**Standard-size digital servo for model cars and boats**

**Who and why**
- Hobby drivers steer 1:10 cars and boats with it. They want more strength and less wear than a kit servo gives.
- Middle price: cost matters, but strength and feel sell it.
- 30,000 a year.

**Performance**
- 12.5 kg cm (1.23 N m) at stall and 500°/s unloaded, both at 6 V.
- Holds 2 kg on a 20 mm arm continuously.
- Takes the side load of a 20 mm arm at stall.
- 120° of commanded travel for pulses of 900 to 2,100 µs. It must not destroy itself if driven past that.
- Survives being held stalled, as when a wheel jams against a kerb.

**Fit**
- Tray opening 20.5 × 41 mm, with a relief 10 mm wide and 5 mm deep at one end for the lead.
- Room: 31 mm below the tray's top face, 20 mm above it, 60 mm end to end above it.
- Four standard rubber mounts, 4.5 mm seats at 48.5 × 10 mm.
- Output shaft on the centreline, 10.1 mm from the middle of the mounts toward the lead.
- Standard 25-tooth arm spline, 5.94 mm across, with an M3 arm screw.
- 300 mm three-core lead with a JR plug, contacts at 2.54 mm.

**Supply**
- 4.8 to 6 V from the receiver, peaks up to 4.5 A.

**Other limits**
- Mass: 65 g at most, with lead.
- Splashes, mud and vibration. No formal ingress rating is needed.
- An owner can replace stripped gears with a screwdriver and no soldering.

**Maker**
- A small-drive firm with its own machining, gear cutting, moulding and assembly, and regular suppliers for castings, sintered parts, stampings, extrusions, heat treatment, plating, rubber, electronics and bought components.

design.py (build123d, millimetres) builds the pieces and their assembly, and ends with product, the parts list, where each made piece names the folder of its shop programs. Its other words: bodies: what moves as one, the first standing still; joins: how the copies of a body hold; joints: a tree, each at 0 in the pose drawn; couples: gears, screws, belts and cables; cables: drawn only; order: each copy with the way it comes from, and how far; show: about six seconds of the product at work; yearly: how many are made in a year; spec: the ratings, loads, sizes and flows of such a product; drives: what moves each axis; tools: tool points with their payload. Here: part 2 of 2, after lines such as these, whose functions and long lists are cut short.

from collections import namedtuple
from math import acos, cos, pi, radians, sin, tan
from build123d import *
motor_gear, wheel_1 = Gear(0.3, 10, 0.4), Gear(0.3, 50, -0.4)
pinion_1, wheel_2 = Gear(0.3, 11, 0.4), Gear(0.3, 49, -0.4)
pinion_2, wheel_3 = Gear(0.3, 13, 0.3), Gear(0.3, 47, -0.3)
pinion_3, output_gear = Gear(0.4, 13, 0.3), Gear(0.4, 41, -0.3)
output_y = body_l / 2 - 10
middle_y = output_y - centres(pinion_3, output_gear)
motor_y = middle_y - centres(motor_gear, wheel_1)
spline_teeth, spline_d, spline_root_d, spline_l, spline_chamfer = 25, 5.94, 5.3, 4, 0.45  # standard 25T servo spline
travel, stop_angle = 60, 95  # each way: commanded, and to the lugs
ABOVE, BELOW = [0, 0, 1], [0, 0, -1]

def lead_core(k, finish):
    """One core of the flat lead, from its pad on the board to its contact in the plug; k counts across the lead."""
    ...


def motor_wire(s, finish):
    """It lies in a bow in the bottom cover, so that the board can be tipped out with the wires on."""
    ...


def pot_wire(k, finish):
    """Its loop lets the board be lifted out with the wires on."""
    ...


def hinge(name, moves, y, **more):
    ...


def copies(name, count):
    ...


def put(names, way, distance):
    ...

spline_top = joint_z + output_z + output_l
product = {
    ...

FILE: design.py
    # The push fits on the deck's post and in its sockets part by hand, so cover and output gear come off; each bearing is trapped between two shoulders.
    # The potentiometer's shaft is keyed by its flats. Label and foam pad are self-adhesive.
    # The middle pin slides in its bushes, trapped between the cradle's wall and the gear cover.
    "joins": [
        ["Motor pinion-1", "Motor rotor-1", "press"],
        ["First wheel-1", "First pinion-1", "press"],
        ["Second wheel-1", "Second pinion-1", "press"],
        ["Third wheel-1", "Third pinion-1", "press"],
        ["Stop pin-1", "Output gear-1", "press"],
        ["Lower bearing outer ring-1", "Output gear-1", "press"],
        ["Upper bearing outer ring-1", "Gear cover-1", "press"],
        ["Lower bearing inner ring-1", "Gear deck-1", "press"],
        ["Deck bush-1", "Gear deck-1", "press"],
        ["Short pin-1", "Gear deck-1", "press"],
        ["Bush-1", "Gear cover-1", "press"],
        ["Bush-2", "Gear cover-1", "press"],
        ["Gear cover-1", "Gear deck-1", "press"],
        ["Label-1", "Gear cover-1", "glue"],
        ["Foam pad-1", "Bottom cover-1", "glue"],
    ],
    "joints": [
        hinge("output", "output shaft", output_y, range=[-travel, travel]),
        hinge("gear 3", "third gear", middle_y),
        hinge("gear 2", "second gear", motor_y),
        hinge("gear 1", "first gear", middle_y),
        hinge("motor", "rotor", motor_y),
    ],
    "couples": [
        {"follows": "gear 3", "drive": "output", "ratio": -output_gear.teeth / pinion_3.teeth, "between": ["Third pinion-1", "Output gear-1"]},
        {"follows": "gear 2", "drive": "gear 3", "ratio": -wheel_3.teeth / pinion_2.teeth, "between": ["Second pinion-1", "Third wheel-1"]},
        {"follows": "gear 1", "drive": "gear 2", "ratio": -wheel_2.teeth / pinion_1.teeth, "between": ["First pinion-1", "Second wheel-1"]},
        {"follows": "motor", "drive": "gear 1", "ratio": -wheel_1.teeth / motor_gear.teeth, "between": ["Motor pinion-1", "First wheel-1"]},
    ],
    # Stall: 6 V over 1.85 ohm of winding and 0.18 of lead, bridge and shunt is 2.95 A, or 7.6 mN m. Through 254:1 that gives 1.46 N m
    # in fresh grease (friction 0.10, efficiency 0.76) and 1.23 in old (0.17, 0.64). Speed: 22,000 rpm x 0.97 / 254 = 504 deg/s.
    "drives": [{"joint": "output", "by": ["Motor-1", "Motor rotor-1"], "rated": 0.4, "peak": 1.23, "speed": 500, "brake": False}],
    "tools": [{"on": "Output gear-1", "at": [0, output_y, spline_top], "payload_kg": 2}],
    # Supply rail, 4.8 to 6 V, 2.95 A at stall: from the receiver by the red and brown cores (22 AWG) to J1 and the bridge.
    # Logic rail, 3.3 V, 10 mA: from the regulator U2 to the controller U1 and the potentiometer.
    # Command: pulses of 900 to 2100 us by the orange core to J1 and an input of U1.
    # Motor: the bridge Q1 to Q4 (5 A; the two switches of a leg have separate drives), by two 24 AWG wires from the pads M1.
    # Stall guard: U1 reads the shunt R6, ends any pulse over 4 A, and after 2 s of stall (40 K in the winding) holds the current to 1 A.
    # Potentiometer: three 28 AWG wires from the pads RV1; the wiper goes to the converter of U1.
    # It has no brake, fan, fuse or stop button: pulling the plug cuts the drive. The centre is set through the pad TP1.
    "cables": [
        lead_core(1, "#ff7a1e plastic"), lead_core(0, "#e8202a plastic"), lead_core(-1, "#5a2a24 plastic"),
        motor_wire(1, "red plastic"), motor_wire(-1, "black plastic"),
        pot_wire(-1, "black plastic"), pot_wire(0, "white plastic"), pot_wire(1, "red plastic"),
    ],
    "order": [
        {"group": "gear 1", "steps": [{"put": ["First wheel-1"]}, put(["First pinion-1"], ABOVE, 5)]},
        {"group": "gear 2", "steps": [{"put": ["Second wheel-1"]}, put(["Second pinion-1"], ABOVE, 5)]},
        {"group": "gear 3", "steps": [{"put": ["Third wheel-1"]}, put(["Third pinion-1"], BELOW, 5)]},
        {"group": "motor", "steps": [{"put": ["Motor-1", "Motor rotor-1"]}, put(["Motor pinion-1"], ABOVE, 5)]},  # with retaining compound
        {"group": "output", "steps": [
            {"put": ["Output gear-1"]},
            put(["Stop pin-1"], ABOVE, 14),
            put(["Lower bearing inner ring-1", "Lower bearing outer ring-1"], BELOW, 5)]},
        {"group": "deck", "steps": [
            {"put": ["Gear deck-1"]},
            put(["Deck bush-1"], ABOVE, 10),  # down to the anvil, flush with the underside
            put(["Potentiometer-1", "Potentiometer shaft-1"], BELOW, 15),  # centred, with its three wires on
            put(copies("Potentiometer screw", 2), BELOW, 12),
            put(["@gear 1"], [1, 0, 0], 20),  # greased in its bore, on its teeth and on both ends, as are gears 2 and 3
            put(["Short pin-1"], ABOVE, 11),
            put(["@motor"], BELOW, 8),
            put(copies("Motor screw", 2), ABOVE, 18),  # with thread locker
            put(["Middle pin-1"], ABOVE, 16)]},  # by hand, through gear 1; the motor's rim stops it until the deck is in the case
        {"group": "cover", "steps": [
            {"put": ["Gear cover-1"]},
            put(copies("Bush", 2), BELOW, 16),
            put(["Shaft O-ring-1"], BELOW, 18),
            put(["Upper bearing inner ring-1", "Upper bearing outer ring-1"], BELOW, 17)]},
        {"group": "tray", "steps": [{"put": ["Bottom cover-1"]}, put(["Foam pad-1"], ABOVE, 6), put(["Gasket-2"], ABOVE, 4)]},
        {"put": ["Middle case-1"]},
        put(["@deck"], ABOVE, 24),
        put(["@gear 2"], ABOVE, 13),
        put(["@output"], ABOVE, 13),  # greased on its teeth and on the seal's land
        put(["@gear 3"], ABOVE, 18),
        put(["Gasket-1"], ABOVE, 23),
        put(["@cover"], ABOVE, 23),
        put(copies("Top screw", 2), ABOVE, 27),  # 0.02 N m
        put(["Board-1"], BELOW, 6),  # its wires are soldered to it outside the case, then to the motor's tags
        put(["Grommet-1"], BELOW, 8),
        put(["@tray"], BELOW, 6),
        put(copies("Screw O-ring", 4), BELOW, 4),
        put(copies("Long screw", 4), BELOW, 34),  # crosswise, 0.05 N m over the forming torque
        put(["Label-1"], ABOVE, 8),
        {"put": ["Plug-1", *copies("Plug contact", 3)], "from": ABOVE, "travel": 5},
    ],
    "show": [
        {"move": {"output": travel}, "seconds": 1.2},
        {"move": {"output": -travel}, "seconds": 2},
        {"move": {"output": travel / 2}, "seconds": 1.2},
        {"move": {"output": -travel / 2}, "seconds": 0.8},
        {"move": {"output": 0}, "seconds": 0.8},
    ],
    "spec": {"grams": 56, "volts": 6, "mates": [["Output gear-1", "M3"]],
             "loads": [{"joint": "output", "newton_metres": 1.23},
                       {"on": "Output gear-1", "newtons": 61, "way": [1, 0, 0], "at": [0, output_y, spline_top - spline_l / 2]}]},  # a 20 mm arm at stall
}
